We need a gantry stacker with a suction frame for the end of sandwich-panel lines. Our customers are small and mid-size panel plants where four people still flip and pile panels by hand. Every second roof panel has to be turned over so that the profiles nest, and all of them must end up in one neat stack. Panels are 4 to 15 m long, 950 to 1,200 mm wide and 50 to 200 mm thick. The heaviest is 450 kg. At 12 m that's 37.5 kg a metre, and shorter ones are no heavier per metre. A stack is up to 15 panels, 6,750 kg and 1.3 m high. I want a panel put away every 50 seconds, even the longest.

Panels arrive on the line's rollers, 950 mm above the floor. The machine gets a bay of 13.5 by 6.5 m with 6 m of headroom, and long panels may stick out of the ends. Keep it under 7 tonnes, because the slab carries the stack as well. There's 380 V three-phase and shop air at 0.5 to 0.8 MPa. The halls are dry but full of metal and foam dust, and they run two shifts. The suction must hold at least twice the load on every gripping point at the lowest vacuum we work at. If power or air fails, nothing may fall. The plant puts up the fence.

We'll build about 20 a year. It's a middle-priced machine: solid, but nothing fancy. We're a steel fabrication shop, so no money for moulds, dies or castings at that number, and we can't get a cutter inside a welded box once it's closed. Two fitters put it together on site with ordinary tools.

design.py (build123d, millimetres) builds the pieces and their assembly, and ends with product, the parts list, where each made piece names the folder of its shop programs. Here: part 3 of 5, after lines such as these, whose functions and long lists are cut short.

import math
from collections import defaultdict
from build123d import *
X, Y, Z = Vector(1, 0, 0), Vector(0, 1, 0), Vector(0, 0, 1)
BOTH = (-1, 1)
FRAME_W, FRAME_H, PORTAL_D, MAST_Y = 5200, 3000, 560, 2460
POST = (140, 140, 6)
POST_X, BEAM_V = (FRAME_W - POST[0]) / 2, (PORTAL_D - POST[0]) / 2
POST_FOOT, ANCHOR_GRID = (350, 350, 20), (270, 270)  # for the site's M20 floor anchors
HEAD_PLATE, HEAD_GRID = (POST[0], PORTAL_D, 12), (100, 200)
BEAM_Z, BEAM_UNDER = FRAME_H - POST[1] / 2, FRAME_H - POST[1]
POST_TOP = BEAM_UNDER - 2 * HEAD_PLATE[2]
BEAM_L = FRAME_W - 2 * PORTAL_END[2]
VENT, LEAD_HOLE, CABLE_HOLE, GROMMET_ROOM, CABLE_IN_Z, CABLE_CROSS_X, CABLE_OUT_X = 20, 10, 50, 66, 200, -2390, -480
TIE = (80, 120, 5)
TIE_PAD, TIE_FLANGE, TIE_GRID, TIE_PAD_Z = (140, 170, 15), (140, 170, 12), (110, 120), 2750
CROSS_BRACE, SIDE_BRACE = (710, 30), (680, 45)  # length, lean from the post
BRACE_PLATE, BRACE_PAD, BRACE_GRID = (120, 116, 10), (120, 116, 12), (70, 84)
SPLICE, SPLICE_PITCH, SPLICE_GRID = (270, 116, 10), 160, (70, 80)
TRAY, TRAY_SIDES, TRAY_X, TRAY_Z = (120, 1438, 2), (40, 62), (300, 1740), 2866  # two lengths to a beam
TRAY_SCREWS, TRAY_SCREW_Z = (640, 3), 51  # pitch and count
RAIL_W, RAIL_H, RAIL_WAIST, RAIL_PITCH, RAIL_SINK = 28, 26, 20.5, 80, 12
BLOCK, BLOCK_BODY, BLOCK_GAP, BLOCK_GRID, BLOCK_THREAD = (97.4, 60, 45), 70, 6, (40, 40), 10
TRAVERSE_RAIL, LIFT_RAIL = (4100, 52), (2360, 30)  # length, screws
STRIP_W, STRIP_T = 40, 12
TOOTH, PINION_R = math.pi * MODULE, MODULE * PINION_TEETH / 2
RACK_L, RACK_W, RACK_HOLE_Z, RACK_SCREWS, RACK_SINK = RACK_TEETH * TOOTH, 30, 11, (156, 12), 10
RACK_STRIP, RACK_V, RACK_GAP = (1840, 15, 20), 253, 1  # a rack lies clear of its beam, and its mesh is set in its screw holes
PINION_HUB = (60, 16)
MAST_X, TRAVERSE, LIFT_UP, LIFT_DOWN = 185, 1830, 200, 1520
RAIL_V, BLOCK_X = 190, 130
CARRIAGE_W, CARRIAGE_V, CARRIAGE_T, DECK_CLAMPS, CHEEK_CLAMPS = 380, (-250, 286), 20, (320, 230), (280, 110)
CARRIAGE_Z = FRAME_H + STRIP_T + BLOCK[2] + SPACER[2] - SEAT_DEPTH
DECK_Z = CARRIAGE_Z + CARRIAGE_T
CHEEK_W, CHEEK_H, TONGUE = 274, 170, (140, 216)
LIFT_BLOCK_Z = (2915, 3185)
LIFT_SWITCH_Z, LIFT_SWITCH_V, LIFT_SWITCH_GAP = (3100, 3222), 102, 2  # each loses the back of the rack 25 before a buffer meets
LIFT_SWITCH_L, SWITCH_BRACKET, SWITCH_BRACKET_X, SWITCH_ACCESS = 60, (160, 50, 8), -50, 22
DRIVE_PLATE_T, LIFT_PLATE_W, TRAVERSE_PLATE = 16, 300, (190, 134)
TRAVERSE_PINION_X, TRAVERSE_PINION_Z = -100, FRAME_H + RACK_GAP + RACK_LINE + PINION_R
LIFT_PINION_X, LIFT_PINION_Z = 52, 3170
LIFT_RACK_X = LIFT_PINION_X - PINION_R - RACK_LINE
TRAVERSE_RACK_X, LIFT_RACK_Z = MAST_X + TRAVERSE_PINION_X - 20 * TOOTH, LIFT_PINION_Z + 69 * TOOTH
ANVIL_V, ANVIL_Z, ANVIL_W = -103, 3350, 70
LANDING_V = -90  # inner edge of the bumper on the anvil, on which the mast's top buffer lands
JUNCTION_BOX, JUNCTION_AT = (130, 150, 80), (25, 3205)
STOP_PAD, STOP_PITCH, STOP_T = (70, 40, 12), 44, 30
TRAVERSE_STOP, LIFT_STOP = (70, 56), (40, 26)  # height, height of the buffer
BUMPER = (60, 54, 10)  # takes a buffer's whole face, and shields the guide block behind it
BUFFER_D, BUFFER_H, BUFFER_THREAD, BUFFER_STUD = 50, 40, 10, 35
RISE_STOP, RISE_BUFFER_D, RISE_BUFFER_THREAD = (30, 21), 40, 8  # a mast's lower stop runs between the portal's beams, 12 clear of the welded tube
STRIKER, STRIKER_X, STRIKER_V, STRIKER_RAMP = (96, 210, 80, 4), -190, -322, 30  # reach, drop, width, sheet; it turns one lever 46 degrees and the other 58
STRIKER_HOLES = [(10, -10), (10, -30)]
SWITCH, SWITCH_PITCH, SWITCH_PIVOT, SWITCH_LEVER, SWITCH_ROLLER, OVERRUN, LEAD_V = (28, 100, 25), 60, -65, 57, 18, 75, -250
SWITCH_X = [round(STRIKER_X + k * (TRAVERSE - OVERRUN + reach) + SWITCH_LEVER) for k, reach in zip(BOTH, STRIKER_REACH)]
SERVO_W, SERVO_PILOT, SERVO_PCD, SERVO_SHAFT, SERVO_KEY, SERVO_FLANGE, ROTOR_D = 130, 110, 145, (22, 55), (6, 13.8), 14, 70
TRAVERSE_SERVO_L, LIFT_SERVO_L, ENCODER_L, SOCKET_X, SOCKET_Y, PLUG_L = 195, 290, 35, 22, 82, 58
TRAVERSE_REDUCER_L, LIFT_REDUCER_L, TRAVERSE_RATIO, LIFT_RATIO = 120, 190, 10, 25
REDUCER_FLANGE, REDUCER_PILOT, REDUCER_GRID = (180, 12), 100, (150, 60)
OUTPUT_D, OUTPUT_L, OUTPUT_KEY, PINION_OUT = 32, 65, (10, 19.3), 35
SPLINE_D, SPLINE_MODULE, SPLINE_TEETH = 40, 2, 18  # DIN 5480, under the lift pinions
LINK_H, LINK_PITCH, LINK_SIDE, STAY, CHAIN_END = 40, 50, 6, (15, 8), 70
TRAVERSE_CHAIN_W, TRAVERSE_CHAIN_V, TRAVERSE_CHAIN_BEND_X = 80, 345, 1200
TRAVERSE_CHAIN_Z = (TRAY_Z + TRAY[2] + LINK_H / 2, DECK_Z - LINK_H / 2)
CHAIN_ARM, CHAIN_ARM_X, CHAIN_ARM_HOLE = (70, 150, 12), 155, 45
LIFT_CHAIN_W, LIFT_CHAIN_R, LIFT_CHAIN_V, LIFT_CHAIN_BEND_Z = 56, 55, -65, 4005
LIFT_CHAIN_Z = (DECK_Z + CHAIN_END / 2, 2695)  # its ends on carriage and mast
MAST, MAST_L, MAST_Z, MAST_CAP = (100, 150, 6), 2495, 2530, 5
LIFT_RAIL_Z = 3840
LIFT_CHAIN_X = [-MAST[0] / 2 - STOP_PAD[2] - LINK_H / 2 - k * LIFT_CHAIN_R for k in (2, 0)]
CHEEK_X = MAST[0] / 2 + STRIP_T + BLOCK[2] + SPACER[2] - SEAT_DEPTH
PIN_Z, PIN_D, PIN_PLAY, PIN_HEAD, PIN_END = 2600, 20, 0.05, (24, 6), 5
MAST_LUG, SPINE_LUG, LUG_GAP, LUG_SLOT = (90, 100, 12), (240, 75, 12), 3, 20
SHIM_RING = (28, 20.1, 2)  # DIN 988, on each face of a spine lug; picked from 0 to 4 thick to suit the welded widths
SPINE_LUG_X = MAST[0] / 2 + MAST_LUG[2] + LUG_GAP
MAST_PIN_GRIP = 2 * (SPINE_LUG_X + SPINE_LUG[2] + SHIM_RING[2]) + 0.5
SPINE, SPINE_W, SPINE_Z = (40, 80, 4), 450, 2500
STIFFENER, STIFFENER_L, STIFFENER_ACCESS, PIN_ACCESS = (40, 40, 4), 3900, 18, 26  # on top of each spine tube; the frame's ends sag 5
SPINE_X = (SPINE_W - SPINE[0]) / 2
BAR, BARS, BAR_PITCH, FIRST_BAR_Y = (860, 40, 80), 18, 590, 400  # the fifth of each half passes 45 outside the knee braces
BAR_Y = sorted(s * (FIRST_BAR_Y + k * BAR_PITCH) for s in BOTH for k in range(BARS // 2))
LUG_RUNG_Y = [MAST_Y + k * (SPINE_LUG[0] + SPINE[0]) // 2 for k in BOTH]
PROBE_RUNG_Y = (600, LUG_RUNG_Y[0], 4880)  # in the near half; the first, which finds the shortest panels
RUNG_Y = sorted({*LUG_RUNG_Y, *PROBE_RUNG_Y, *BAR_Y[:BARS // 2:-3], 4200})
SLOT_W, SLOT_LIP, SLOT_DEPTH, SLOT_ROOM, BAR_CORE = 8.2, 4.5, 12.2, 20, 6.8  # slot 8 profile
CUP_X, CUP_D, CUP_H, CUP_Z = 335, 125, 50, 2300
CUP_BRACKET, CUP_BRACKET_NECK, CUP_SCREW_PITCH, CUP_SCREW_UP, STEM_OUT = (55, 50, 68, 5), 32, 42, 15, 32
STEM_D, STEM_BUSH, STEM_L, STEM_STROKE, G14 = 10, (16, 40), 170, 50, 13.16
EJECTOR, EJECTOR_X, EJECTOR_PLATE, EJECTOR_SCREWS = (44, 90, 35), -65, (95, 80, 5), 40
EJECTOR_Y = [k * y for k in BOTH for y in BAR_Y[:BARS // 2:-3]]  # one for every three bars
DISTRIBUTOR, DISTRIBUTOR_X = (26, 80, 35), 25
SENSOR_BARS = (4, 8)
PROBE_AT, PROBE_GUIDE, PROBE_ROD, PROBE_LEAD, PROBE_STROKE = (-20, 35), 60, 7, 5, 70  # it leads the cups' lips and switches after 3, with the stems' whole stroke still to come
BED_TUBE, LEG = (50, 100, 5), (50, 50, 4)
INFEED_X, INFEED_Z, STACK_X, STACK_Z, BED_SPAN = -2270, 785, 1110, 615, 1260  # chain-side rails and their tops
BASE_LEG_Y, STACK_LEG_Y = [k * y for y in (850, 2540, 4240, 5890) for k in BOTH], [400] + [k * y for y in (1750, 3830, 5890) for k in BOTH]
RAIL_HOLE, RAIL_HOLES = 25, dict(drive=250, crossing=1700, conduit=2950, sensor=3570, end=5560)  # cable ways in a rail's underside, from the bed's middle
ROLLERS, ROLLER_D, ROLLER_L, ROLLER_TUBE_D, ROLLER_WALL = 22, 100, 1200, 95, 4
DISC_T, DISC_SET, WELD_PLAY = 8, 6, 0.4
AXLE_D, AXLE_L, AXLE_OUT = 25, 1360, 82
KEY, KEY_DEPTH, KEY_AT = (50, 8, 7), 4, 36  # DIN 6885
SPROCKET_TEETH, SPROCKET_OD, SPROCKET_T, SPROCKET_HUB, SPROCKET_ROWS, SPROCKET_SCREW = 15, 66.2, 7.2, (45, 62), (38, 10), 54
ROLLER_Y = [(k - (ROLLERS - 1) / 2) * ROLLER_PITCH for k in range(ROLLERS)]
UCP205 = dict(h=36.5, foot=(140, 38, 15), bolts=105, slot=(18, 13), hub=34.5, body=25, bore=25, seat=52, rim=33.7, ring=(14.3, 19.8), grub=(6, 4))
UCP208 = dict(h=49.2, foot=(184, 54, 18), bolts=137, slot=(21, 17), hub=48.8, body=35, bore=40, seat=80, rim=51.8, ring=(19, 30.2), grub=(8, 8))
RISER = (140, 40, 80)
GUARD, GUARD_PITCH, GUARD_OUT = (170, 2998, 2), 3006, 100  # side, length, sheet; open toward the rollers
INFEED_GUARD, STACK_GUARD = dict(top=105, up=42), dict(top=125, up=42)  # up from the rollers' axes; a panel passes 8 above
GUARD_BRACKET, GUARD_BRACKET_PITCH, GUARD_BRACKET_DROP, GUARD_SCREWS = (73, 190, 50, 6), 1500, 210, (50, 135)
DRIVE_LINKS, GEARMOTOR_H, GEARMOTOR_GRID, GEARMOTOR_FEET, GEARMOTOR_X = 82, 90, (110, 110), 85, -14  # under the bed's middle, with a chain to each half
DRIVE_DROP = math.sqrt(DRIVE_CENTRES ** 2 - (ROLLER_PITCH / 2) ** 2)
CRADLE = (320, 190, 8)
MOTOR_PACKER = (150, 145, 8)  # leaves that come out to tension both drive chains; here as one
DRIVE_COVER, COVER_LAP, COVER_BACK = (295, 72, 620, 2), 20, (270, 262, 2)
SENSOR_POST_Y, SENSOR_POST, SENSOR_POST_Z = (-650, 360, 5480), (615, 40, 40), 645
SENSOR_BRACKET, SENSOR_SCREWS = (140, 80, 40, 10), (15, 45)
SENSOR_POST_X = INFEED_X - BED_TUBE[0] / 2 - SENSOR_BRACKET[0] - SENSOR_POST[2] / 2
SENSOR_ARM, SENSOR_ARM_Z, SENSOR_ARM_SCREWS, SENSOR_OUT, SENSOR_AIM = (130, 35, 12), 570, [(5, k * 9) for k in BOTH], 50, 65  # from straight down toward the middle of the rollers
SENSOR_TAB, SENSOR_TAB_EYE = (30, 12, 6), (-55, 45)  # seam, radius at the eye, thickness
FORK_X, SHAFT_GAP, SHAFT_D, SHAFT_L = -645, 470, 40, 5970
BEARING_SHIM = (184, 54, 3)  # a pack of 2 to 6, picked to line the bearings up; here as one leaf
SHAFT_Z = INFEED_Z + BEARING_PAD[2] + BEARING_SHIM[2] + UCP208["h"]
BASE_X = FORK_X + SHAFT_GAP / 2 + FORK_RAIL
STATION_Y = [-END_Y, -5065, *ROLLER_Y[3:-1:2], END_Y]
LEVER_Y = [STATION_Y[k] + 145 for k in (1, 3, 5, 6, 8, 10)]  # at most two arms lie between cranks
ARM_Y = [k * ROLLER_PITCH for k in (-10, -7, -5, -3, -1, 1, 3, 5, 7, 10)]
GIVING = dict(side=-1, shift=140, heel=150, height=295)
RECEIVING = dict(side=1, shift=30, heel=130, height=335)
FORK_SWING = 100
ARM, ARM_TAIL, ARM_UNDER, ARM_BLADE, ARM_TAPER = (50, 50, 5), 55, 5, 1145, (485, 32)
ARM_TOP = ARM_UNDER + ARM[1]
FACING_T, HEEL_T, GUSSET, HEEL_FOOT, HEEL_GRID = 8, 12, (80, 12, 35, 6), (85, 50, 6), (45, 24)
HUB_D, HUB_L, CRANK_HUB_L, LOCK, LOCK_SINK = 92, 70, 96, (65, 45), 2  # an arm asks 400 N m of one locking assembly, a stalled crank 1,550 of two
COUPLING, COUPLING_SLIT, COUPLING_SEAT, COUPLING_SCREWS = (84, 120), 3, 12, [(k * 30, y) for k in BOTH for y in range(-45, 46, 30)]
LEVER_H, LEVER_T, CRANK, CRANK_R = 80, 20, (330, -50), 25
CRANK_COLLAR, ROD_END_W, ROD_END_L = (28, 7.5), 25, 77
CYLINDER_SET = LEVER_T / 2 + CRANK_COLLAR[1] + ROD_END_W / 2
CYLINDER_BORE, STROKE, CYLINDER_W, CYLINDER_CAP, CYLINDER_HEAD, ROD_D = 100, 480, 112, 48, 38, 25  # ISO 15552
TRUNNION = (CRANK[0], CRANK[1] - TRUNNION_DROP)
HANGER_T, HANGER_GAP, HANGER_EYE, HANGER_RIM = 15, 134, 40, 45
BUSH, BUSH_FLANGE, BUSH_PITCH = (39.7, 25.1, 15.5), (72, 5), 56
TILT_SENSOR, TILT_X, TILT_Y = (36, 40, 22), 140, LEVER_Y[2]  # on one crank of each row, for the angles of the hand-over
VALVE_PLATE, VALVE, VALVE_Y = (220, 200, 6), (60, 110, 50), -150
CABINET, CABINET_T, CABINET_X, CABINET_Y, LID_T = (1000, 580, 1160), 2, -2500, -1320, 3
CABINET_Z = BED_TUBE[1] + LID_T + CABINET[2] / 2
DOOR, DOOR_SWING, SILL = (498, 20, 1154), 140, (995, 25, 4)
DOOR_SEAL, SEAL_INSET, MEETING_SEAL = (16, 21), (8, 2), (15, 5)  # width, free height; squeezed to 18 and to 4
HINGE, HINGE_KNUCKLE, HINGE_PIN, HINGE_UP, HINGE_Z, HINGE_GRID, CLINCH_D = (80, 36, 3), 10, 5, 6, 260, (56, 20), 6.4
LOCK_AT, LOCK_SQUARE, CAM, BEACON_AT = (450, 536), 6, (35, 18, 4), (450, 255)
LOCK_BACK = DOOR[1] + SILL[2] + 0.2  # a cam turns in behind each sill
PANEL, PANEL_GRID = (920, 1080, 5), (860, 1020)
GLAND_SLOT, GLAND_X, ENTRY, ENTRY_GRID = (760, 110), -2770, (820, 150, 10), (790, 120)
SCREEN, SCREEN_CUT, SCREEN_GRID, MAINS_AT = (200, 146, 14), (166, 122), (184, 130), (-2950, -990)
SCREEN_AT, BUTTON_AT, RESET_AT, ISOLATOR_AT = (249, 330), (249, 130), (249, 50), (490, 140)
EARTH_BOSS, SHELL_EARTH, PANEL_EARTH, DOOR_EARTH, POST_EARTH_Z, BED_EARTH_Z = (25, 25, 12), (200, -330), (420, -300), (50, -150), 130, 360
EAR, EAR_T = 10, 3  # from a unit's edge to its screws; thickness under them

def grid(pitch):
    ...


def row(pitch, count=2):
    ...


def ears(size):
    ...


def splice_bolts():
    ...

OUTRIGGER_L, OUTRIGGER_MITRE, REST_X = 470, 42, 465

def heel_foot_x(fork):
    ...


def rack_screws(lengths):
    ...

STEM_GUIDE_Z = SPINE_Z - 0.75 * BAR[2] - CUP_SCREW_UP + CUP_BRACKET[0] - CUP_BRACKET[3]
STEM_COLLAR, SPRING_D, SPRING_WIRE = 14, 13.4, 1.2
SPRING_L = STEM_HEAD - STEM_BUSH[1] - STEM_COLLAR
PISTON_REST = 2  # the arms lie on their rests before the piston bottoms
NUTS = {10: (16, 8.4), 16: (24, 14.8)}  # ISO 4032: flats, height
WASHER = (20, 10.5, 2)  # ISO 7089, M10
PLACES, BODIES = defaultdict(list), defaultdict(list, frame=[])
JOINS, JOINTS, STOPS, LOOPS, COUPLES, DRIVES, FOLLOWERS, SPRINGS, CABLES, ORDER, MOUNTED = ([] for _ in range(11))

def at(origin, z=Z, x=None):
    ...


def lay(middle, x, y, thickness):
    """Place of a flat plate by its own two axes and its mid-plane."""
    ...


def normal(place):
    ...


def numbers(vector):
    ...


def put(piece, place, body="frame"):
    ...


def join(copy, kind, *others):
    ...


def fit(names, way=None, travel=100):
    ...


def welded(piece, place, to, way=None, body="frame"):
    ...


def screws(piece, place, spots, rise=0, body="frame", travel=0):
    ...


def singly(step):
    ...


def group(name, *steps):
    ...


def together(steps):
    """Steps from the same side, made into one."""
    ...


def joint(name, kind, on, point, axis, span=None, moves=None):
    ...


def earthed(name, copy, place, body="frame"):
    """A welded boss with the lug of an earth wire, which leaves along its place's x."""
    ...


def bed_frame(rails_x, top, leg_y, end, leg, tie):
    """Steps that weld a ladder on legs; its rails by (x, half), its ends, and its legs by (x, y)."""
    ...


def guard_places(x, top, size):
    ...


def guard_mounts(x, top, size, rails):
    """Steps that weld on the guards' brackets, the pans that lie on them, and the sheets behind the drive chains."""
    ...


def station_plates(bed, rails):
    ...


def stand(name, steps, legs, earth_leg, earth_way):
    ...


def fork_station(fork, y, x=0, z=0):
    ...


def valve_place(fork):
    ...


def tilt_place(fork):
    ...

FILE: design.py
def turnover_base():
    middle = INFEED_X + BED_SPAN
    steps, rails, ends, legs = bed_frame((INFEED_X, middle, BASE_X), INFEED_Z, BASE_LEG_Y, "Base end", "Base leg", "Leg tie")
    rungs = [join(put("Shaft crossmember", at((middle, y, INFEED_Z - BED_TUBE[1] / 2))), "weld", rails[middle, y > 0], rails[BASE_X, y > 0]) for y in STATION_Y[1:-1]]
    steps.append(fit(rungs, Z, 120))
    for fork, x in ((GIVING, middle), (RECEIVING, BASE_X)):
        out = fork["side"] * X
        steps += together(welded("Bearing pad", at(fork_station(fork, y, 0, INFEED_Z - SHAFT_Z)), [rung]) for y, rung in zip(STATION_Y, [ends[0], *rungs, ends[1]]))
        steps += together(welded("Outrigger", lay(fork_station(fork, y + fork["shift"], 0, INFEED_Z - BED_TUBE[1] / 2 - SHAFT_Z), out, Z, 0), [rails[x, y > 0]], out) for y in ARM_Y)
        steps += together(welded("Nut M10", at(fork_station(fork, y + fork["shift"], REST_X, INFEED_Z - SHAFT_Z)), [outrigger]) for y, outrigger in zip(ARM_Y, steps[-1]["put"]))
        steps += together(welded("Cylinder hanger", lay(fork_station(fork, y - CYLINDER_SET + k * (HANGER_GAP + HANGER_T) / 2), out, Z, HANGER_T), [rails[x, y > 0]], out) for y in LEVER_Y for k in BOTH)
        steps.append(welded("Valve plate", valve_place(fork), [rails[x, False]], -Z))
    steps += guard_mounts(INFEED_X, INFEED_Z, INFEED_GUARD, rails)
    steps += together(welded("Sensor bracket", at((INFEED_X - BED_TUBE[0] / 2, y, SENSOR_POST_Z + SENSOR_BRACKET[1]), -Z, -X), [rails[INFEED_X, y > 0]], -X) for y in SENSOR_POST_Y)
    stand("turnover base", steps + station_plates("infeed", rails), legs, (INFEED_X, BASE_LEG_Y[0]), -Z)


def stacking_frame():
    steps, rails, _, legs = bed_frame((STACK_X, STACK_X + BED_SPAN), STACK_Z, STACK_LEG_Y, "Bed end", "Bed leg", "Bed crossmember")
    stand("stacking frame", steps + guard_mounts(STACK_X, STACK_Z, STACK_GUARD, rails) + station_plates("outfeed", rails), legs, (STACK_X, STACK_LEG_Y[1]), Z)


def fork_cylinder(fork, y, barrels, rods):
    """One air cylinder between its hangers."""
    out = fork["side"] * X
    place, eye = at(fork_station(fork, y - CYLINDER_SET, *TRUNNION), Z, out), fork_station(fork, y - CYLINDER_SET, *CRANK)
    barrel, rod = put("Cylinder", place, barrels), put("Piston rod", place, rods)
    ORDER.append(fit(group("cylinder", fit([barrel, rod]), fit(put("Rod end", at(eye), rods), Z, 40)), out, 150))
    for k in BOTH:
        bush = at(place.position + k * Y * (HANGER_GAP / 2 + HANGER_T), -k * Y, Z)
        ORDER.extend([fit(put("Trunnion bush", bush), k * Y), screws("Screw M6x16", bush * Rot(X=180), row(BUSH_PITCH), BUSH_FLANGE[1], travel=100)])
    return barrel, rod


def lock(fork, y, k, hub, length, body):
    shaft = f"Fork shaft-{len(PLACES['Fork shaft']) - (y < 0)}"
    return fit(join(put("Locking assembly", at(fork_station(fork, y + k * (length / 2 - LOCK_SINK - LOCK[1])), k * Y), body), "clamp", hub, shaft), k * Y, 60)


def crank(fork, y, body):
    """A crank lever with its hub and pin, built aside, and the circlip for that pin."""
    out, hub = fork["side"] * X, put("Crank hub", at(fork_station(fork, y), -Y), body)
    lever = welded("Crank lever", lay(fork_station(fork, y), out, Z, LEVER_T), [hub], out, body)
    place = at(fork_station(fork, y - CYLINDER_SET + ROD_END_W / 2, *CRANK), -Y)
    pin = welded("Crank pin", place, lever["put"], body=body)
    clip = join(put("Circlip", place * Pos(Z=ROD_END_W + 0.25), body), "snap", *pin["put"])
    return group("crank", fit(hub), lever, pin, *[lock(fork, y, k, hub, CRANK_HUB_L, body) for k in BOTH]), clip


def forked_arm(name, fork, y, body):
    """An arm with its hub, heel and facings, built aside."""
    out, hub, back = fork["side"] * X, put("Hub", at(fork_station(fork, y), -Y), body), fork["heel"] - FACING_T - HEEL_T
    arm = welded(name + " arm", at(fork_station(fork, y), Z, out), [hub], body=body)
    sole, upright = at(fork_station(fork, y, heel_foot_x(fork), ARM_TOP)), at(fork_station(fork, y, back, ARM_TOP + fork["height"] / 2), out, Z)
    foot = put("Heel foot", sole, body)
    heel = welded(name + " heel", upright, [foot], body=body)
    web = welded(name + " gusset", lay(fork_station(fork, y, back, ARM_TOP + HEEL_FOOT[2]), -out, Z, GUSSET[3]), [foot, *heel["put"]], -out, body)
    # Arm facing, Giving facing and Receiving facing: an elastic bond of MS-polymer adhesive on primed faces, kept 1 thick by spacers; drawn touching
    facings = [join(put(name + " facing", upright * Pos(Z=HEEL_T), body), "glue", *heel["put"]),
               join(put("Arm facing", at(fork_station(fork, y, fork["heel"] + ARM_BLADE / 2 + 1, ARM_TOP)), body), "glue", *arm["put"])]
    return group("fork", fit(hub), arm, fit(group("heel", fit(foot), heel, web), Z), screws("Screw M5x12", sole, grid(HEEL_GRID), HEEL_FOOT[2], body),
                 fit(facings[0], out), fit(facings[1], Z), lock(fork, y, -1, hub, HUB_L, body))


def grub_screw(size, place, body):
    d, end = size["grub"]
    return screws(f"Set screw M{d}x{d}", place, [(0, end - size["ring"][1])], size["h"] + size["bore"] / 2 + d, body)


def fork_row(name, fork):
    out, body = fork["side"] * X, name.lower() + " forks"
    joint(body, "hinge", "frame", fork_station(fork, 0), -fork["side"] * Y, [0, FORK_SWING])
    shafts = [put("Fork shaft", at(fork_station(fork, k), Z, k * Y), body) for k in BOTH]
    bearings = {y: at(fork_station(fork, y, 0, -UCP208["h"])) for y in STATION_Y}
    ORDER.append(fit([put("Bearing shim", place * Pos(Z=-BEARING_SHIM[2])) for place in bearings.values()], Z, 20))
    ORDER.append(fit([put("Nut M10", at(fork_station(fork, y + fork["shift"], REST_X, INFEED_Z + NUTS[10][1] - SHAFT_Z))) for y in ARM_Y], Z, 20))
    rests = [put("Buffer", at(fork_station(fork, y + fork["shift"], REST_X, ARM_UNDER - BUFFER_H))) for y in ARM_Y]
    ORDER.append(fit(rests, Z, 40))
    trunnion, eye = (fork_station(fork, LEVER_Y[0] - CYLINDER_SET, *spot) for spot in (TRUNNION, CRANK))
    barrels = joint(name.lower() + " cylinders", "hinge", "frame", trunnion, -fork["side"] * Y)  # a row's six cylinders swing on one axis, as one body
    rods = joint(name.lower() + " piston rods", "slide", barrels, eye, Z, [0, STROKE - PISTON_REST])
    parts = [fork_cylinder(fork, y, barrels, rods) for y in LEVER_Y]
    STOPS.append({"joint": rods, "at": STROKE - PISTON_REST, "between": list(parts[0][::-1])})
    LOOPS.append({"between": [rods, body], "at": numbers(eye), "axis": numbers(Y)})
    # Six cylinders at 0.5 and 0.6 MPa with the arms flat, where a panel asks up to 4,450 N m; upright they give half of it for 1,400.
    DRIVES.append({"joint": body, "by": list(parts[0]), "rated": 7700, "peak": 9300, "speed": 22.5, "brake": True})
    threaded = {y: [put("Shaft bearing", place), put("Shaft bearing ring", place, body)] for y, place in bearings.items()}
    cranks, clips = zip(*[crank(fork, y, body) for y in LEVER_Y])
    threaded.update(zip(LEVER_Y, cranks))
    threaded.update({y + fork["shift"]: forked_arm(name, fork, y + fork["shift"], body) for y in ARM_Y})
    STOPS.append({"joint": body, "at": 0, "between": [name + " arm-1", rests[0]]})
    for k, shaft in zip(BOTH, shafts):  # each half is built on trestles from its middle outward, laid in from above, and pushed 35 into the rod ends
        middle = k * SHAFT_L / 2
        steps = [fit(threaded[y], Y * math.copysign(1, y - middle), round(SHAFT_L / 2 - abs(y - middle)) + 70) for y in sorted(threaded, key=lambda y: abs(y - middle)) if k * y > 0]
        ORDER.append({"put": [group("fork shaft", fit(shaft), *steps)], "path": [[0, 35, 0], [0, 0, 300]]})
    sleeve = at(fork_station(fork, 0))
    ORDER.extend([*[fit(join(put(piece, sleeve, body), "clamp", *shafts), k * Z) for k, piece in zip(BOTH, ("Shaft coupling", "Coupling cap"))],
                  screws("Screw M10x30", sleeve, COUPLING_SCREWS, COUPLING_SEAT, body),
                  *together(screws("Bolt M14x35", place, row(UCP208["bolts"]), UCP208["foot"][2]) for place in bearings.values()),
                  *together(grub_screw(UCP208, place, body) for place in bearings.values()), fit(clips, -Y, 12)])
    valve, tilt = valve_place(fork) * Pos(Z=VALVE_PLATE[2]), tilt_place(fork)
    ORDER.extend([fit(put("Fork valve", valve), out), screws("Screw M5x10", valve, ears(VALVE), EAR_T, travel=90),
                  fit(put("Tilt sensor", tilt, body), Y, 40), screws("Screw M5x10", tilt, ears(TILT_SENSOR), EAR_T, body, 40)])


SENSOR_TAB_PLACE = at((INFEED_X - GUARD_OUT, -RAIL_HOLES["sensor"], INFEED_Z + RISER[2] + UCP205["h"] + INFEED_GUARD["up"] - 5), -Y)


def sprocket(spot, body):
    place = at(spot, X, Z)
    return [fit(put("Sprocket", place, body), -X, 70), screws("Set screw M8x10", place * Pos(Z=SPROCKET_SCREW) * Rot(Y=-90), [(0, 0)], SPROCKET_HUB[0] / 2, body)]


def roller_bed(name, x, top, guarding, gearmotor, rating):
    z, start, sprockets, bolts = top + RISER[2] + UCP205["h"], x + (BED_SPAN - ROLLER_L) / 2, [], []
    bodies = [joint(f"{name} roller {k + 1}", "hinge", "frame", (x, y, z), -X) for k, y in enumerate(ROLLER_Y)]
    for y, body in zip(ROLLER_Y, bodies):
        axle, shell = put("Roller axle", at((x - AXLE_OUT, y, z)), body), put("Roller tube", at((start, y, z), X), body)
        discs = [join(put("Roller disc", at((start + ROLLER_L / 2 + k * (ROLLER_L / 2 - DISC_SET), y, z), -k * X), body), "weld", axle, shell) for k in BOTH]
        steps = [fit(shell), *[fit(disc, k * X, 30) for disc, k in zip(discs, BOTH)], fit(axle, -X, AXLE_L),
                 fit(join(put("Roller sleeve", at((start, y, z), X), body), "press", shell), X, AXLE_L)]
        for k in BOTH:
            place = at((x + (k + 1) * BED_SPAN / 2, y, top + RISER[2]), Z, -k * Y)
            steps += [fit([put("Roller bearing", place), put("Roller bearing ring", place, body)], k * X, 110), grub_screw(UCP205, place, body)]
            bolts.append(screws("Bolt M10x30", place, row(UCP205["bolts"]), UCP205["foot"][2]))
        steps += [fit(put("Key", at((x - AXLE_OUT + KEY_AT, y, z + AXLE_D / 2 - KEY_DEPTH)), body), Z, 20), *sprocket((x - AXLE_OUT, y, z), body)]
        sprockets += steps[-2]["put"]
        ORDER.append(fit(group("roller", *steps), Z, 200))
    ORDER.extend(together(bolts))
    motor = at((x + GEARMOTOR_X, 0, z - DRIVE_DROP))
    packer, drive = motor * Pos(GEARMOTOR_FEET, 0, -GEARMOTOR_H - MOTOR_PACKER[2]), [put(gearmotor, motor), put(gearmotor + " shaft", motor, name)]
    DRIVES.append({"joint": joint(name, "hinge", "frame", motor.position, -X), "by": drive, **rating})
    ORDER.extend([fit(put("Motor packer", packer), X, 200), fit(drive, X, 280), screws("Bolt M10x30", packer * Rot(X=180), grid(GEARMOTOR_GRID), CRADLE[2]),
                  *sprocket((x - AXLE_OUT, 0, z - DRIVE_DROP), name)])
    wheels, chains = [(body, wheel, Vector(x - AXLE_OUT, y, z)) for body, wheel, y in zip(bodies, sprockets, ROLLER_Y)], []
    wheels.insert(ROLLERS // 2, (name, *ORDER[-2]["put"], Vector(x - AXLE_OUT, 0, z - DRIVE_DROP)))
    for k in sorted(range(ROLLERS), key=lambda k: abs(ROLLER_Y[k])):  # from the motor outward
        near, far = wheels[k:k + 2]
        follower, driver = (near, far) if ROLLER_Y[k] < 0 else (far, near)
        chains.append(put("Drive chain" if driver[0] == name else "Roller chain", at(near[2] + X * SPROCKET_ROWS[k % 2], X, far[2] - near[2])))
        COUPLES.append({"follows": follower[0], "drive": driver[0], "between": [follower[1], driver[1]], "belt": chains[-1]})
    ORDER.append({"put": chains, "in_place": "opened"})
    for k, place in enumerate(guard_places(x, top, guarding)):
        guard, side = put(name.capitalize() + " guard", place), 1 if k else -1
        extras = [welded("Guard cap", place * lay((GUARD[0] / 2, -side * (GUARD[1] + GUARD[2]) / 2, INFEED_GUARD["top"] / 2), X, Z, GUARD[2]), [guard], side * Y)] if k in (0, 3) else []
        if (name, k) == ("infeed", 0):
            extras.append(welded("Sensor tab", SENSOR_TAB_PLACE, [guard], -X))
        if k == 2:
            drop, deep, length, t = DRIVE_COVER
            under = place * Pos(COVER_LAP, GUARD_PITCH / 2, -t) * Rot(Z=180)
            cover = welded("Drive cover", under, [guard], -X)
            extras += [cover, *[welded("Cover end", under * lay(((drop + COVER_LAP) / 2, j * (length + t) / 2, deep / 2), X, Z, t), cover["put"], j * Y) for j in BOTH]]
        ORDER.extend([fit(group("guard", fit(guard), *extras) if extras else guard, -X, 140),
                      screws("Screw M6x10", place * Rot(X=180), [(GUARD[0] - drop, y) for drop in GUARD_SCREWS for y, _ in row(GUARD_BRACKET_PITCH)])])


def optical_sensor(eye):
    return [fit(put("Optical sensor", eye), -Y), screws("Screw M8x16", eye, [(0, 0)], 5)]


def bed_sensors():
    for y in SENSOR_POST_Y:
        post = at((SENSOR_POST_X, y, SENSOR_POST_Z), -X, Z)
        arm = at((SENSOR_POST_X - SENSOR_ARM_SCREWS[0][0], y - SENSOR_POST[1] / 2, SENSOR_POST_Z + SENSOR_ARM_Z), -Y)
        ORDER.extend([fit(put("Sensor post", post), -X), screws("Bolt M6x50", post, [(up, 0) for up in SENSOR_SCREWS], SENSOR_POST[2] / 2),
                      fit(put("Sensor arm", arm), -Y), screws("Bolt M6x50", arm * Rot(X=180), SENSOR_ARM_SCREWS, SENSOR_POST[1]),
                      *optical_sensor(arm * Pos(SENSOR_OUT, 0, SENSOR_ARM[2]) * Rot(Z=SENSOR_AIM))])
    ORDER.extend(optical_sensor(SENSOR_TAB_PLACE * Pos(*SENSOR_TAB_EYE, SENSOR_TAB[2]) * Rot(Z=90)))


def portal_point(s, x, v, z):
    """s is -1 for the near portal and 1 for the far one."""
    return Vector(x, s * (MAST_Y - v), z)


def brace(piece, size, corner, away):
    """A knee brace in the corner between a post's face and the underside above it: the places of its pads, and the steps that fit it."""
    stand_off, lean = BRACE_PAD[2] + BRACE_PLATE[2], math.radians(size[1])
    low = corner + away * stand_off - Z * (stand_off + size[0] * math.cos(lean))
    along = away * math.sin(lean) + Z * math.cos(lean)
    pads = [at(low - away * stand_off, away, Z), at(low + along * size[0] + Z * stand_off, -Z, away)]
    strut = put(piece, at(low, away.cross(Z), along))
    ends = [welded("Brace plate", pad * Pos(Z=BRACE_PAD[2]), [strut], -normal(pad)) for pad in pads]
    bolts = [{"put": [put("Bolt M10x20", pad * Pos(x, y, stand_off))], "path": [numbers(normal(pad) * 25), numbers(Plane(pad).y_dir * math.copysign(150, y))]} for pad in pads for x, y in grid(BRACE_GRID)]
    return pads, [fit(group("brace", fit(strut), *ends), (away - Z).normalized()), *bolts]


def grommet(axis, way):
    return fit(put("Grommet", at(axis + way * POST[0] / 2, way)), way, 20)


def gantry():
    """Posts, ties, portals and braces."""
    braces, beam_pads = [], defaultdict(list)
    for k in BOTH:
        x = k * POST_X
        tie = put("Tie", at((x, 0, POST_TOP - TIE[1] / 2), Z, Y))
        tie_steps, tie_screws = [fit(tie)], []
        for s in BOTH:
            inward, centre = -s * Y, portal_point(s, x, -BEAM_V, 0)
            cross, cross_steps = brace("Cross brace", CROSS_BRACE, centre - k * X * POST[0] / 2 + Z * BEAM_UNDER, -k * X)
            side, side_steps = brace("Side brace", SIDE_BRACE, centre + inward * POST[0] / 2 + Z * (POST_TOP - TIE[1]), inward)
            braces += cross_steps + side_steps
            beam_pads[s].append(cross[1])
            post, pad = put("Post", at(centre + Z * POST_FOOT[2], k * X, Z)), at(centre + inward * POST[0] / 2 + Z * TIE_PAD_Z, inward)
            steps = [fit(post), welded("Post foot", at(centre), [post], -Z), welded("Post head", at(centre + inward * BEAM_V + Z * POST_TOP), [post]),
                     welded("Tie pad", pad, [post]), welded("Brace pad", cross[0], [post]), welded("Brace pad", side[0], [post])]
            if k < 0:
                steps += [*earthed("near post" if s < 0 else "far post", post, at(centre - X * POST[0] / 2 + Z * POST_EARTH_Z, -X, -Z)), grommet(centre + Z * CABLE_IN_Z, -X)]
            ORDER.append(fit(group("post", *steps), k * X, 400))
            MOUNTED.extend(steps[1]["put"])
            tie_steps += [welded("Tie flange", pad * Pos(Z=TIE_PAD[2]), [tie], -inward), welded("Brace pad", side[1], [tie])]
            tie_screws += singly(screws("Screw M10x25", pad, grid(TIE_GRID), TIE_PAD[2] + TIE_FLANGE[2]))
        ORDER.extend([fit(group("tie", *tie_steps), -k * X, 160), *tie_screws])
    for s in BOTH:
        portal(s, beam_pads[s])
    ORDER.extend(braces)


def traverse_stop_pads(s):
    return [at(portal_point(s, k * (TRAVERSE + CARRIAGE_W / 2 + BUMPER[2] + BUFFER_H + STOP_T / 2), j * RAIL_V, FRAME_H), Z, Y) for j in BOTH for k in BOTH]


def portal(s, brace_pads):
    inward = -s * Y
    beams = [put("Outer beam", at(portal_point(s, 0, -BEAM_V, BEAM_Z), -inward, -s * X)),
             put("Near inner beam" if s < 0 else "Inner beam", at(portal_point(s, 0, BEAM_V, BEAM_Z), inward))]
    seats = [at(portal_point(s, k * POST_X, 0, BEAM_UNDER - HEAD_PLATE[2])) for k in BOTH]
    rack = at(portal_point(s, TRAVERSE_RACK_X, RACK_V, FRAME_H + RACK_GAP), Z, -s * X)
    steps = [fit(beams), *[welded("Portal end", at(portal_point(s, k * BEAM_L / 2, 0, BEAM_Z), k * X, -inward), beams) for k in BOTH]]
    steps += together([*[welded("Portal seat", seat, beams, -Z) for seat in seats], *[welded("Brace pad", pad, beams[:1]) for pad in brace_pads]])
    for k in BOTH:
        steps += together(welded("Beam strip", at(portal_point(s, k * TRAVERSE_RAIL[0] / 4, j * RAIL_V, FRAME_H), Z, k * X), [beam]) for j, beam in zip(BOTH, beams))
    steps += together([*[welded("Beam rack strip", rack * lay((x, -(RACK_W + RACK_STRIP[1]) / 2, RACK_STRIP[2] / 2 - RACK_GAP), X, Z, RACK_STRIP[1]), beams[1:], Z) for x, _ in row(RACK_L)],
                       *[welded("Tapped pad", pad, [beams[n // 2]]) for n, pad in enumerate(traverse_stop_pads(s))]])
    steps.append(grommet(portal_point(s, -POST_X, -BEAM_V, BEAM_Z), -Z))
    ORDER.extend([fit(group("portal", *steps), Z), *together(screws("Screw M12x25", seat, grid(HEAD_GRID), HEAD_PLATE[2]) for seat in seats)])
    for k in BOTH:
        splice = at(portal_point(s, k * FRAME_W / 2, -BEAM_V, BEAM_Z - SPLICE_PITCH / 2), k * X, Z)
        ORDER.extend([fit(put("Splice plate", splice), k * X), screws("Bolt M10x20", splice, splice_bolts(), SPLICE[2])])
    ORDER.extend(grommet(portal_point(s, x, j * BEAM_V, BEAM_Z), k * inward) for x, j, k in ((CABLE_CROSS_X, -1, 1), (CABLE_CROSS_X, 1, -1), (CABLE_OUT_X, 1, 1)))
    ORDER.append(fit([put("Lead grommet", at(portal_point(s, -s * x, LEAD_V, FRAME_H))) for x in SWITCH_X], Z, 20))
    for j in BOTH:
        ORDER.extend(rail("Traverse rail", TRAVERSE_RAIL, at(portal_point(s, 0, j * RAIL_V, FRAME_H + STRIP_T))))
    ORDER.extend(rack_steps("Traverse rack", 2, rack))
    for x in TRAY_X:
        tray = at(portal_point(s, x, PORTAL_D / 2, TRAY_Z), Z, inward)
        ORDER.extend([fit(put("Chain tray", tray), inward), screws("Screw M6x10", at(tray.position + Z * TRAY_SCREW_Z, inward), row(*TRAY_SCREWS), TRAY[2])])


def rail(piece, size, place, body="frame"):
    return [fit(put(piece, place, body), normal(place)), screws("Screw M8x25", place, row(RAIL_PITCH, size[1]), RAIL_H - RAIL_SINK, body, 50)]


def rack_steps(piece, lengths, place, body="frame"):
    side = place * Pos(Z=RACK_HOLE_Z) * Rot(X=-90)
    return [fit(put(piece, place, body), normal(side)), screws("Screw M8x30", side, rack_screws(lengths), RACK_W / 2 - RACK_SINK, body, 50)]


def servo_drive(kind, axis, carriage, place, turn, rack, sense, length, servo_length, ratio, rating):
    """Servo, reducer and pinion on a carriage plate; sense is 1 if the pinion turns forward about its place's z as the axis advances."""
    way = normal(place)
    pinion, rotor = (joint(f"{axis} {part}", "hinge", carriage, place.position, way) for part in ("pinion", "rotor"))
    shaft, flange = place * Rot(Z=turn), place * Pos(Z=-length)
    reducer = [put(kind + " reducer", place, carriage), put(kind + " input", place, rotor), put(kind + " output", shaft, pinion)]
    servo = [put(kind + " servo", flange, carriage), put(kind + " rotor", flange, rotor)]
    piece, bore = ("Lift pinion", SPLINE_D) if kind == "Lift" else ("Pinion", OUTPUT_D)
    wheel = put(piece, shaft * Pos(Z=PINION_OUT), pinion)
    grub = screws("Set screw M8x10", shaft * Pos(Z=PINION_OUT - PINION_HUB[1] / 2) * Rot(Y=-90), [(0, 0)], bore / 2 + 10, pinion)
    ORDER.extend([fit(group("servo drive", fit(reducer), fit(wheel, way, 60), grub, fit(servo, -way, 70),
                            screws("Screw M8x30", flange * Rot(X=180), grid([SERVO_PCD / math.sqrt(2)] * 2), SERVO_FLANGE, carriage)), -way, 80),
                  *singly(screws("Screw M8x25", place * Rot(X=180), grid(REDUCER_GRID), REDUCER_FLANGE[1], carriage)),
                  fit([put("Motor plug", flange * Pos(k * SOCKET_X, SOCKET_Y, -servo_length) * Rot(X=180), carriage) for k in BOTH], -way, 30)])
    COUPLES.extend([{"follows": pinion, "drive": axis, "ratio": sense * math.degrees(1 / PINION_R), "between": [wheel, rack]},
                    {"follows": rotor, "drive": pinion, "ratio": ratio, "between": reducer[1:], "unit": True}])
    DRIVES.append({"joint": axis, "by": servo, **rating})


def stop(piece, size, pad, way, screw, body="frame", kind="Buffer"):
    """A stop block on its pad, with a buffer that points along way."""
    block = pad * Pos(Z=STOP_PAD[2])
    buffer = put(kind, at((block * Pos(Z=size[1])).position + way * STOP_T / 2, way), body)
    ORDER.extend([fit(group("stop", fit(put(piece, block, body)), fit(buffer, way, 40)), normal(pad), 60), screws(screw, block, row(STOP_PITCH), size[0], body)])
    return buffer


def limit_switches(s, traverse, carriage):
    """Two switches on the outer beam; the carriage's striker trips each 39 or more before the buffer."""
    # Over the last 150 of its travel the controller holds the traverse to 400 mm/s, from which it stops in 35
    place = at(portal_point(s, MAST_X - s * STRIKER_X, STRIKER_V + STRIKER[0], DECK_Z + STRIKER[3]), -Z, s * Y)
    striker = put("Striker", place, carriage)
    ORDER.extend([fit(striker, Z), screws("Screw M6x16", place * Rot(X=180), [(x, -y) for x, y in STRIKER_HOLES], 0, carriage)])
    for k, x, span in zip(BOTH, SWITCH_X, ([0, 70], [-70, 0])):
        switch = at(portal_point(s, -s * x, -PORTAL_D / 2, BEAM_Z), s * Y, -s * X)
        pivot = switch * Pos(Y=SWITCH_PIVOT)
        name = joint(f"{traverse} {'left' if k == s else 'right'} switch", "hinge", "frame", pivot.position, s * Y, span)
        lever = put("Switch lever", pivot, name)
        FOLLOWERS.append({"joint": name, "between": [lever, striker], "toward": k})
        ORDER.extend([fit([put("Limit switch", switch), lever], s * Y), screws("Screw M5x30", switch, [(0, j * SWITCH_PITCH / 2) for j in BOTH], SWITCH[2])])


def spacers(blocks, carriage, way):
    return fit([put("Block spacer", place * Pos(Z=BLOCK[2]), carriage) for place in blocks], way, 120)

def carriage_and_mast(s, traverse, lift, carriage, mast):
    inward = -s * Y
    point = lambda x, v, z: portal_point(s, MAST_X + x, v, z)
    traverse_rack = f"Traverse rack-{1 if s < 0 else 2}"
    joint(traverse, "slide", "frame", point(0, 0, CARRIAGE_Z), X, [-TRAVERSE - MAST_X, TRAVERSE - MAST_X], carriage)
    joint(lift, "slide", carriage, point(0, 0, CARRIAGE_Z), Z, [-LIFT_DOWN, LIFT_UP], mast)  # all the way down only over the stacking bed; the controller stops it higher elsewhere

    deck_place, cheek_places = at(point(0, 0, CARRIAGE_Z), Z, -s * X), [at(point(k * CHEEK_X, 0, DECK_Z), k * X, Z) for k in BOTH]
    deck = put("Carriage deck", deck_place, carriage)
    cheeks = [join(put("Carriage cheek", place, carriage), "weld", deck) for place in cheek_places]
    anvil = welded("Anvil plate", lay(point(0, ANVIL_V - DRIVE_PLATE_T / 2, DECK_Z), X, Z, DRIVE_PLATE_T), [deck, *cheeks], -inward, carriage)
    chain_ends = [point(x, LIFT_CHAIN_V, z) for x, z in zip(LIFT_CHAIN_X, LIFT_CHAIN_Z)]
    chain_pads = [at(end + X * (LINK_H / 2 + STOP_PAD[2]), -X, Z) for end in chain_ends]
    lift_plate = welded("Lift plate", lay(point(0, (CHEEK_W + DRIVE_PLATE_T) / 2, DECK_Z + CHEEK_H / 2), X, Z, DRIVE_PLATE_T), [deck, *cheeks], inward, carriage)
    bracket = lay(point(SWITCH_BRACKET_X + SWITCH_BRACKET[2] / 2, (CHEEK_W - SWITCH_BRACKET[1]) / 2, sum(LIFT_SWITCH_Z) / 2), Z, inward, SWITCH_BRACKET[2])
    steps = [fit(deck), fit(cheeks, Z, 250), anvil, lift_plate, welded("Switch bracket", bracket, lift_plate["put"], Z, carriage),
             welded("Traverse plate", at(point(TRAVERSE_PINION_X, CARRIAGE_V[1], TRAVERSE_PINION_Z), inward), [deck], body=carriage),
             *together([welded("Chain arm", at(point(CHAIN_ARM_X, TRAVERSE_CHAIN_V - CHAIN_ARM_HOLE, DECK_Z), Z, -s * X), [deck], Z, carriage),
                        welded("Tapped pad", chain_pads[0], [deck], Z, carriage)])]
    bumpers = [welded("Bumper", at(point(k * CARRIAGE_W / 2, j * RAIL_V, CARRIAGE_Z + CARRIAGE_T / 2), k * X), [deck], body=carriage) for j in BOTH for k in BOTH]
    landing = welded("Bumper", at(point(0, LANDING_V - BUMPER[1] / 2, ANVIL_Z - BUMPER[2])), anvil["put"], body=carriage)
    steps += [*together(bumpers), landing]
    for k in BOTH:
        blocks = [at(point(k * BLOCK_X, j * RAIL_V, FRAME_H + STRIP_T)) for j in BOTH]
        ORDER.extend([fit([put("Guide block", place, carriage) for place in blocks], k * X, TRAVERSE_RAIL[0] / 2 - k * MAST_X), spacers(blocks, carriage, Z)])
    ORDER.extend([fit(group("carriage", *steps), Z, 250),
                  *together(screws("Screw M8x30", deck_place * Pos(spot), grid(BLOCK_GRID), CARRIAGE_T, carriage) for spot in grid((2 * BLOCK_X, 2 * RAIL_V)))])
    buffers = [stop("Traverse stop", TRAVERSE_STOP, pad, -k * X, "Screw M10x80") for pad, k in zip(traverse_stop_pads(s), 2 * BOTH)]
    STOPS.extend({"joint": traverse, "at": k * TRAVERSE - MAST_X, "between": [*bumper["put"], buffer]} for k, bumper, buffer in zip(BOTH, bumpers, buffers))
    limit_switches(s, traverse, carriage)

    column = put("Mast", at(point(0, 0, MAST_Z), Y, Z), mast)
    seats = [at(point(k * MAST[0] / 2, 0, LIFT_RAIL_Z), k * X, Z) for k in BOTH]
    reach = BUFFER_H + STOP_T / 2
    pads = [at(point(0, -MAST[1] / 2, z), -inward) for z in (ANVIL_Z + LIFT_DOWN + reach, CARRIAGE_Z - LIFT_UP - reach)]
    steps = [fit(column), *together([*[welded("Mast strip", seat, [column], body=mast) for seat in seats],
                                     *[welded("Mast lug", seat * Pos(X=PIN_Z - LIFT_RAIL_Z), [column], body=mast) for seat in seats],
                                     *[welded("Tapped pad", pad, [column], body=mast) for pad in (*pads, chain_pads[1])],
                                     welded("Mast rack strip", at(point(LIFT_RACK_X + RACK_HOLE_Z, MAST[1] / 2, LIFT_RACK_Z), inward, Z), [column], body=mast),
                                     welded("Mast cap", at(point(0, 0, MAST_Z + MAST_L)), [column], body=mast)])]
    steps += [step for seat in seats for step in rail("Lift rail", LIFT_RAIL, seat * Pos(Z=STRIP_T), mast)]
    steps += rack_steps("Lift rack", 1, at(point(LIFT_RACK_X, MAST[1] / 2 + STRIP_T + RACK_W / 2, LIFT_RACK_Z), X, inward.cross(X)), mast)
    lift_rack, blocks = steps[-2]["put"][0], [[at(point(k * (MAST[0] / 2 + STRIP_T), 0, z), k * X, Z) for k in BOTH] for z in LIFT_BLOCK_Z]
    steps += [fit([put("Guide block", place, carriage) for place in pair], -Z, ANVIL_Z - MAST_Z) for pair in blocks[::-1]]
    # The mast goes in with its blocks on; the gaps to the cheeks are then measured, and the spacers ground to them
    ORDER.extend([fit(group("mast", *steps), Z, ANVIL_Z - MAST_Z + 20), *[spacers(pair, carriage, k * Z) for k, pair in zip(BOTH, blocks)],
                  *[screws("Screw M8x30", place * Pos(X=z - DECK_Z), grid(BLOCK_GRID), CARRIAGE_T, carriage) for place in cheek_places for z in LIFT_BLOCK_Z]])
    STOPS.extend([{"joint": lift, "at": -LIFT_DOWN, "between": [stop("Lift stop", LIFT_STOP, pads[0], -Z, "Screw M10x50", mast), *landing["put"]]},
                  {"joint": lift, "at": LIFT_UP, "between": [stop("Rise stop", RISE_STOP, pads[1], Z, "Screw M10x40", mast, "Rise buffer"), deck]}])
    ORDER.append(fit([put("Lift switch", at(point(SWITCH_BRACKET_X, LIFT_SWITCH_V, z), -X), carriage) for z in LIFT_SWITCH_Z], -X, 120))

    lying = [put("Traverse chain run", at(portal_point(s, 0, TRAVERSE_CHAIN_V, TRAVERSE_CHAIN_Z[0]), -Y)),
             put("Traverse chain loop", at(point(CHAIN_ARM_X, TRAVERSE_CHAIN_V, TRAVERSE_CHAIN_Z[1]), Y), carriage)]
    upright = [put("Lift chain loop", at(chain_ends[0], Y, Z), carriage), put("Lift chain run", at(chain_ends[1], Y, Z), mast)]
    ORDER.extend([{"put": lying, "in_place": "threaded"}, {"put": upright, "in_place": "threaded"},  # each chain is unrolled into place in one length
                  screws("Screw M6x8", at(portal_point(s, 0, TRAVERSE_CHAIN_V, TRAY_Z), -Z), row(STOP_PITCH)),
                  screws("Screw M6x20", at(point(CHAIN_ARM_X, TRAVERSE_CHAIN_V, DECK_Z)), row(STOP_PITCH), CHAIN_ARM[2], carriage),
                  *[screws(piece, pad, row(STOP_PITCH), STOP_PAD[2] + STAY[1] + up, body, 60)
                    for pad, body in zip(chain_pads, (carriage, mast)) for piece, up in (("Washer", 0), ("Screw M10x20", WASHER[2]))]])
    # 6.4 N m x 10 and 18 N m x 25 at 1500 rpm, on a pitch radius of 45. The lift drives are limited to 27 N m, which keeps within the reducers' 650 N m and 15 kN.
    drives = [at(point(TRAVERSE_PINION_X, CARRIAGE_V[1] + DRIVE_PLATE_T, TRAVERSE_PINION_Z), -inward, -s * X), at(point(LIFT_PINION_X, CHEEK_W / 2 + DRIVE_PLATE_T, LIFT_PINION_Z), -inward, -s * X)]
    servo_drive("Traverse", traverse, carriage, drives[0], 90, traverse_rack, s, TRAVERSE_REDUCER_L, TRAVERSE_SERVO_L, TRAVERSE_RATIO, dict(rated=1370, peak=4100, speed=700, brake=True))
    servo_drive("Lift", lift, carriage, drives[1], 0, lift_rack, s, LIFT_REDUCER_L, LIFT_SERVO_L, LIFT_RATIO, dict(rated=9400, peak=14000, speed=280, brake=True))
    box = at(point(JUNCTION_AT[0], ANVIL_V - DRIVE_PLATE_T, JUNCTION_AT[1]), -inward, -s * X)
    ORDER.extend([fit(put("Junction box", box, carriage), -inward), screws("Screw M5x10", box, ears(JUNCTION_BOX), EAR_T, carriage)])


def stem_y(y):
    """The stems stand on that side of their bar which faces the nearer end."""
    return y + math.copysign(BAR[1] / 2 + STEM_OUT, y)


def cross_bar(k, y, body):
    """A bar with its two cups, built aside and screwed under the spine."""
    s = math.copysign(1, y)
    front = at((MAST_X, y + s * BAR[1] / 2, SPINE_Z - 0.75 * BAR[2]), s * Y, -s * X)
    spots = [(j * CUP_X + x, 0) for j in BOTH for x, _ in row(CUP_SCREW_PITCH)]
    parts = [put("Cup bracket", front * Pos(j * CUP_X, -CUP_SCREW_UP) * Rot(Z=90), body) for j in BOTH]
    if k in SENSOR_BARS:
        spots.append((DISTRIBUTOR_X, 0))
        parts.append(put("Optical sensor", front * Pos(spots[-1]), body))
    nuts = [put("Slot nut", front * Pos(x, up, -SLOT_LIP), body) for x, up in spots] + [put("Slot nut", at((MAST_X + j * SPINE_X, y, SPINE_Z - SLOT_LIP)), body) for j in BOTH]
    steps = [fit(put("Cross bar", at((MAST_X, y, SPINE_Z - BAR[2] / 2)), body)), fit(nuts, X, BAR[0]), fit(parts, s * Y, 30), screws("Screw M8x16", front, spots, CUP_BRACKET[3], body)]
    for stem in (at((MAST_X + j * CUP_X, stem_y(y), 0)) for j in BOTH):
        foot, seat = stem * Pos(Z=CUP_Z + CUP_H + STEM_COLLAR), stem * Pos(Z=STEM_GUIDE_Z)
        unit = [put("Stem guide", seat, body), put("Stem", stem * Pos(Z=CUP_Z + CUP_H), "cups"), put("Stem spring", foot, body)]
        SPRINGS.append({"copy": unit[2], "from": ["cups", numbers(foot.position)], "to": [body, numbers(foot.position + Z * SPRING_L)]})
        steps += [fit(group("stem", fit(unit), fit(put("Stem nut", seat * Rot(X=180), body), Z, 60)), -Z, 60),
                  fit(put("Stem nut", seat * Pos(Z=CUP_BRACKET[3]), body), Z, 50), fit(put("Cup" if 0 < k < BARS - 1 else "End cup", stem * Pos(Z=CUP_Z), "cups"), -Z, 20)]
    return fit(group("cross bar", *steps), -Z)


PROBES = [f"probe {k + 1}" for k in range(len(PROBE_RUNG_Y))]


def probes(body):
    steps, tip = [], Pos(*PROBE_AT, CUP_Z - PROBE_LEAD - SPINE_Z - SPINE[1])
    for name, y in zip(PROBES, PROBE_RUNG_Y):
        place = at((MAST_X - DISTRIBUTOR_X, -y, SPINE_Z + SPINE[1]))
        joint(name, "slide", body, (place * Pos(PROBE_AT)).position, Z, [0, PROBE_STROKE])
        JOINTS[-1]["holds_by"] = "load"
        unit = [put("Panel probe", place, body), put("Probe rod", place * tip, name)]
        STOPS.extend({"joint": name, "at": end, "between": unit[::-1]} for end in (0, PROBE_STROKE))
        steps += [fit(unit, Z, 320), screws("Screw M5x8", place, [(0, 0)], EAR_T, body)]
    return steps


def suction_frame(body):
    z, top = SPINE_Z + SPINE[1] / 2, SPINE_Z + SPINE[1]
    joint("cups", "slide", body, (MAST_X - CUP_X, stem_y(BAR_Y[0]), STEM_GUIDE_Z), Z, [0, STEM_STROKE])
    tubes = {s: [put("Spine tube", at((MAST_X + k * SPINE_X, 0, z), Z, s * Y), body) for k in BOTH] for s in BOTH}
    rungs = {s * y: join(put("Spine rung", at((MAST_X, s * y, z), Z, -X if y in PROBE_RUNG_Y else X), body), "weld", *tubes[s]) for s in BOTH for y in RUNG_Y}
    plates = {y: at((MAST_X + EJECTOR_X + (EJECTOR_PLATE[0] - EJECTOR[0]) / 2, y + 2 * EJECTOR_PLATE[2], top + EJECTOR_PLATE[1] / 2), -Y) for y in EJECTOR_Y}
    steps = [fit(tubes[-1]), fit([join(far, "weld", near) for near, far in zip(*tubes.values())], Y), fit(rungs.values(), Z)]
    stiffeners = [[join(put("Spine stiffener", at((MAST_X + k * SPINE_X, 0, top + STIFFENER[1] / 2), Z, s * Y), body), "weld", under) for k, under in zip(BOTH, tubes[s])] for s in BOTH]
    steps += [fit(stiffeners[0], Z), fit([join(far, "weld", near) for near, far in zip(*stiffeners)], Z)]
    steps += together([*[welded(piece, lay((MAST_X + k * (SPINE_LUG_X + SPINE_LUG[2] / 2), s * MAST_Y, PIN_Z), Y, Z, SPINE_LUG[2]), [rungs[s * y] for y in LUG_RUNG_Y], Z, body)
                         for s, piece in zip(BOTH, ("Spine lug", "Slotted lug")) for k in BOTH],
                       *[welded("Ejector plate", place, [rungs[y]], Z, body) for y, place in plates.items()]])
    ejectors = [place * Pos((EJECTOR[0] - EJECTOR_PLATE[0]) / 2, EAR, EJECTOR_PLATE[2]) for place in plates.values()]
    steps += [fit([put("Ejector", place, body) for place in ejectors], -Y), *together(screws("Screw M5x40", place, [(0, k * EJECTOR_SCREWS / 2) for k in BOTH], EJECTOR[2], body) for place in ejectors),
              fit([put("Distributor", at((MAST_X + DISTRIBUTOR_X, y, top), Z, X if y < 0 else -X), body) for y in EJECTOR_Y], Z),
              screws("Screw M5x40", at((MAST_X + DISTRIBUTOR_X, 0, top)), [(0, y) for y in EJECTOR_Y], DISTRIBUTOR[2], body),
              *probes(body), *[cross_bar(k, y, body) for k, y in enumerate(BAR_Y)],
              screws("Screw M8x14", at((MAST_X, 0, SPINE_Z)), [(k * SPINE_X, y) for y in BAR_Y for k in BOTH], SPINE[2], body, 170)]
    ORDER.append(fit(group("suction frame", *steps), -Z, 200))
    for s in BOTH:
        place = at((MAST_X - SPINE_LUG_X - SPINE_LUG[2] - SHIM_RING[2], s * MAST_Y, PIN_Z), X)
        pin = put("Mast pin", place, body)
        inner, outer = ([put("Shim ring", at((MAST_X + k * x, s * MAST_Y, PIN_Z), k * X), body) for k in BOTH] for x in (SPINE_LUG_X - SHIM_RING[2], SPINE_LUG_X + SPINE_LUG[2]))
        ORDER.extend([fit(inner, -Z), fit(outer[0], -X, 30), fit(pin, -X, 340), fit(outer[1], X, 20),
                      fit(join(put("Circlip", place * Pos(Z=MAST_PIN_GRIP + 0.05), body), "snap", pin), X, 12)])


SHELL = at((CABINET_X, CABINET_Y + CABINET[0] / 2, CABINET_Z), -X, -Y)
PANEL_FACE = SHELL * Pos(CABINET[0] / 2, 0, CABINET_T + STOP_PAD[2] + PANEL[2])
DOORS = [at((CABINET_X - CABINET[1] - DOOR[1], CABINET_Y + k * CABINET[0] / 2, CABINET_Z), X, -k * Y) for k in BOTH]
MAINS_PLUG = Vector(MAINS_AT[0], -100, 36)
ENTRY_PLACE = at((GLAND_X, CABINET_Y, BED_TUBE[1] + LID_T), Z, -Y)


def clinch_nuts(sheet, place, spots, thickness, body="frame"):
    """Nuts pressed into the far side of the sheet under place."""
    return fit([join(put("Clinch nut", place * Pos(x, y, -thickness) * Rot(X=180), body), "press", sheet) for x, y in spots], -normal(place), 40)


def cabinet_door(k, piece, place, shell, sill):
    """The steps that build a door, with its two cam locks, and hang it."""
    hinges = [at((CABINET_X - CABINET[1], place.position.Y, CABINET_Z + j * HINGE_Z), k * Y, k * Z) for j in BOTH]
    on_door, on_shell = ([spot for spot in grid(HINGE_GRID) if j * spot[1] > 0] for j in BOTH)
    body = joint(piece.lower(), "hinge", "frame", hinges[0].position + k * Y * HINGE_UP, -k * Z, [0, DOOR_SWING])
    door = put(piece, place, body)
    parts = [fit(door), *together(clinch_nuts(door, hinge, on_door, CABINET_T, body) for hinge in hinges), *earthed(body, door, at((place * Pos(DOOR_EARTH[0], -k * DOOR_EARTH[1], CABINET_T)).position, X, -Z), body)]
    for j, level in zip(BOTH, ("lower", "upper")):
        front = at(place.position + Vector(0, -k * LOCK_AT[0], j * LOCK_AT[1]), -X, k * Y)
        turn, back = joint(f"{body} {level} lock", "hinge", body, front.position, j * k * X, [0, 90]), front * Rot(X=180) * Pos(Z=LOCK_BACK)
        (unit, nut), cam = nutted("Door lock", front, body=body), put("Lock cam", back, turn)
        unit["put"].append(put("Lock spindle", front, turn))
        parts += [unit, nut, fit(cam, X, 20), screws("Screw M5x8", back, [(0, 0)], CAM[2], turn)]
        JOINTS[-1]["holds_by"] = list(unit["put"])
    leaves = [[put("Moving hinge leaf", hinge, body), put("Fixed hinge leaf", hinge)] for hinge in hinges]
    STOPS.extend([{"joint": body, "at": 0, "between": [door, sill]}, {"joint": body, "at": DOOR_SWING, "between": leaves[0]}])
    parts.append(fit(join(put("Door seal", place * Pos(Z=CABINET_T), body), "glue", door), X, 50))
    if k > 0:
        parts.append(fit(join(put("Meeting seal", place * at((DOOR[0], 0, DOOR[1] - MEETING_SEAL[0] / 2), X), body), "glue", door), -Y, 20))
    else:
        parts += [*nutted("Stop button", place * Pos(BUTTON_AT) * Rot(Y=180), body=body), *nutted("Reset button", place * Pos(RESET_AT) * Rot(Y=180), body=body),
                  fit(put("Touch screen", place * Pos(SCREEN_AT) * Rot(Y=180), body), -X, 50),
                  screws("Screw M5x12", place * Pos(SCREEN_AT), grid(SCREEN_GRID), CABINET_T, body, 50)]
    return [*together(clinch_nuts(shell, hinge, on_shell, CABINET_T) for hinge in hinges), fit(group("door", *parts), -X),
            *[fit(pair, k * Y, 20) for pair in leaves],
            *together(screws("Screw M5x8", hinge, spots, HINGE[2], carrier) for hinge in hinges for spots, carrier in ((on_shell, "frame"), (on_door, body)))]
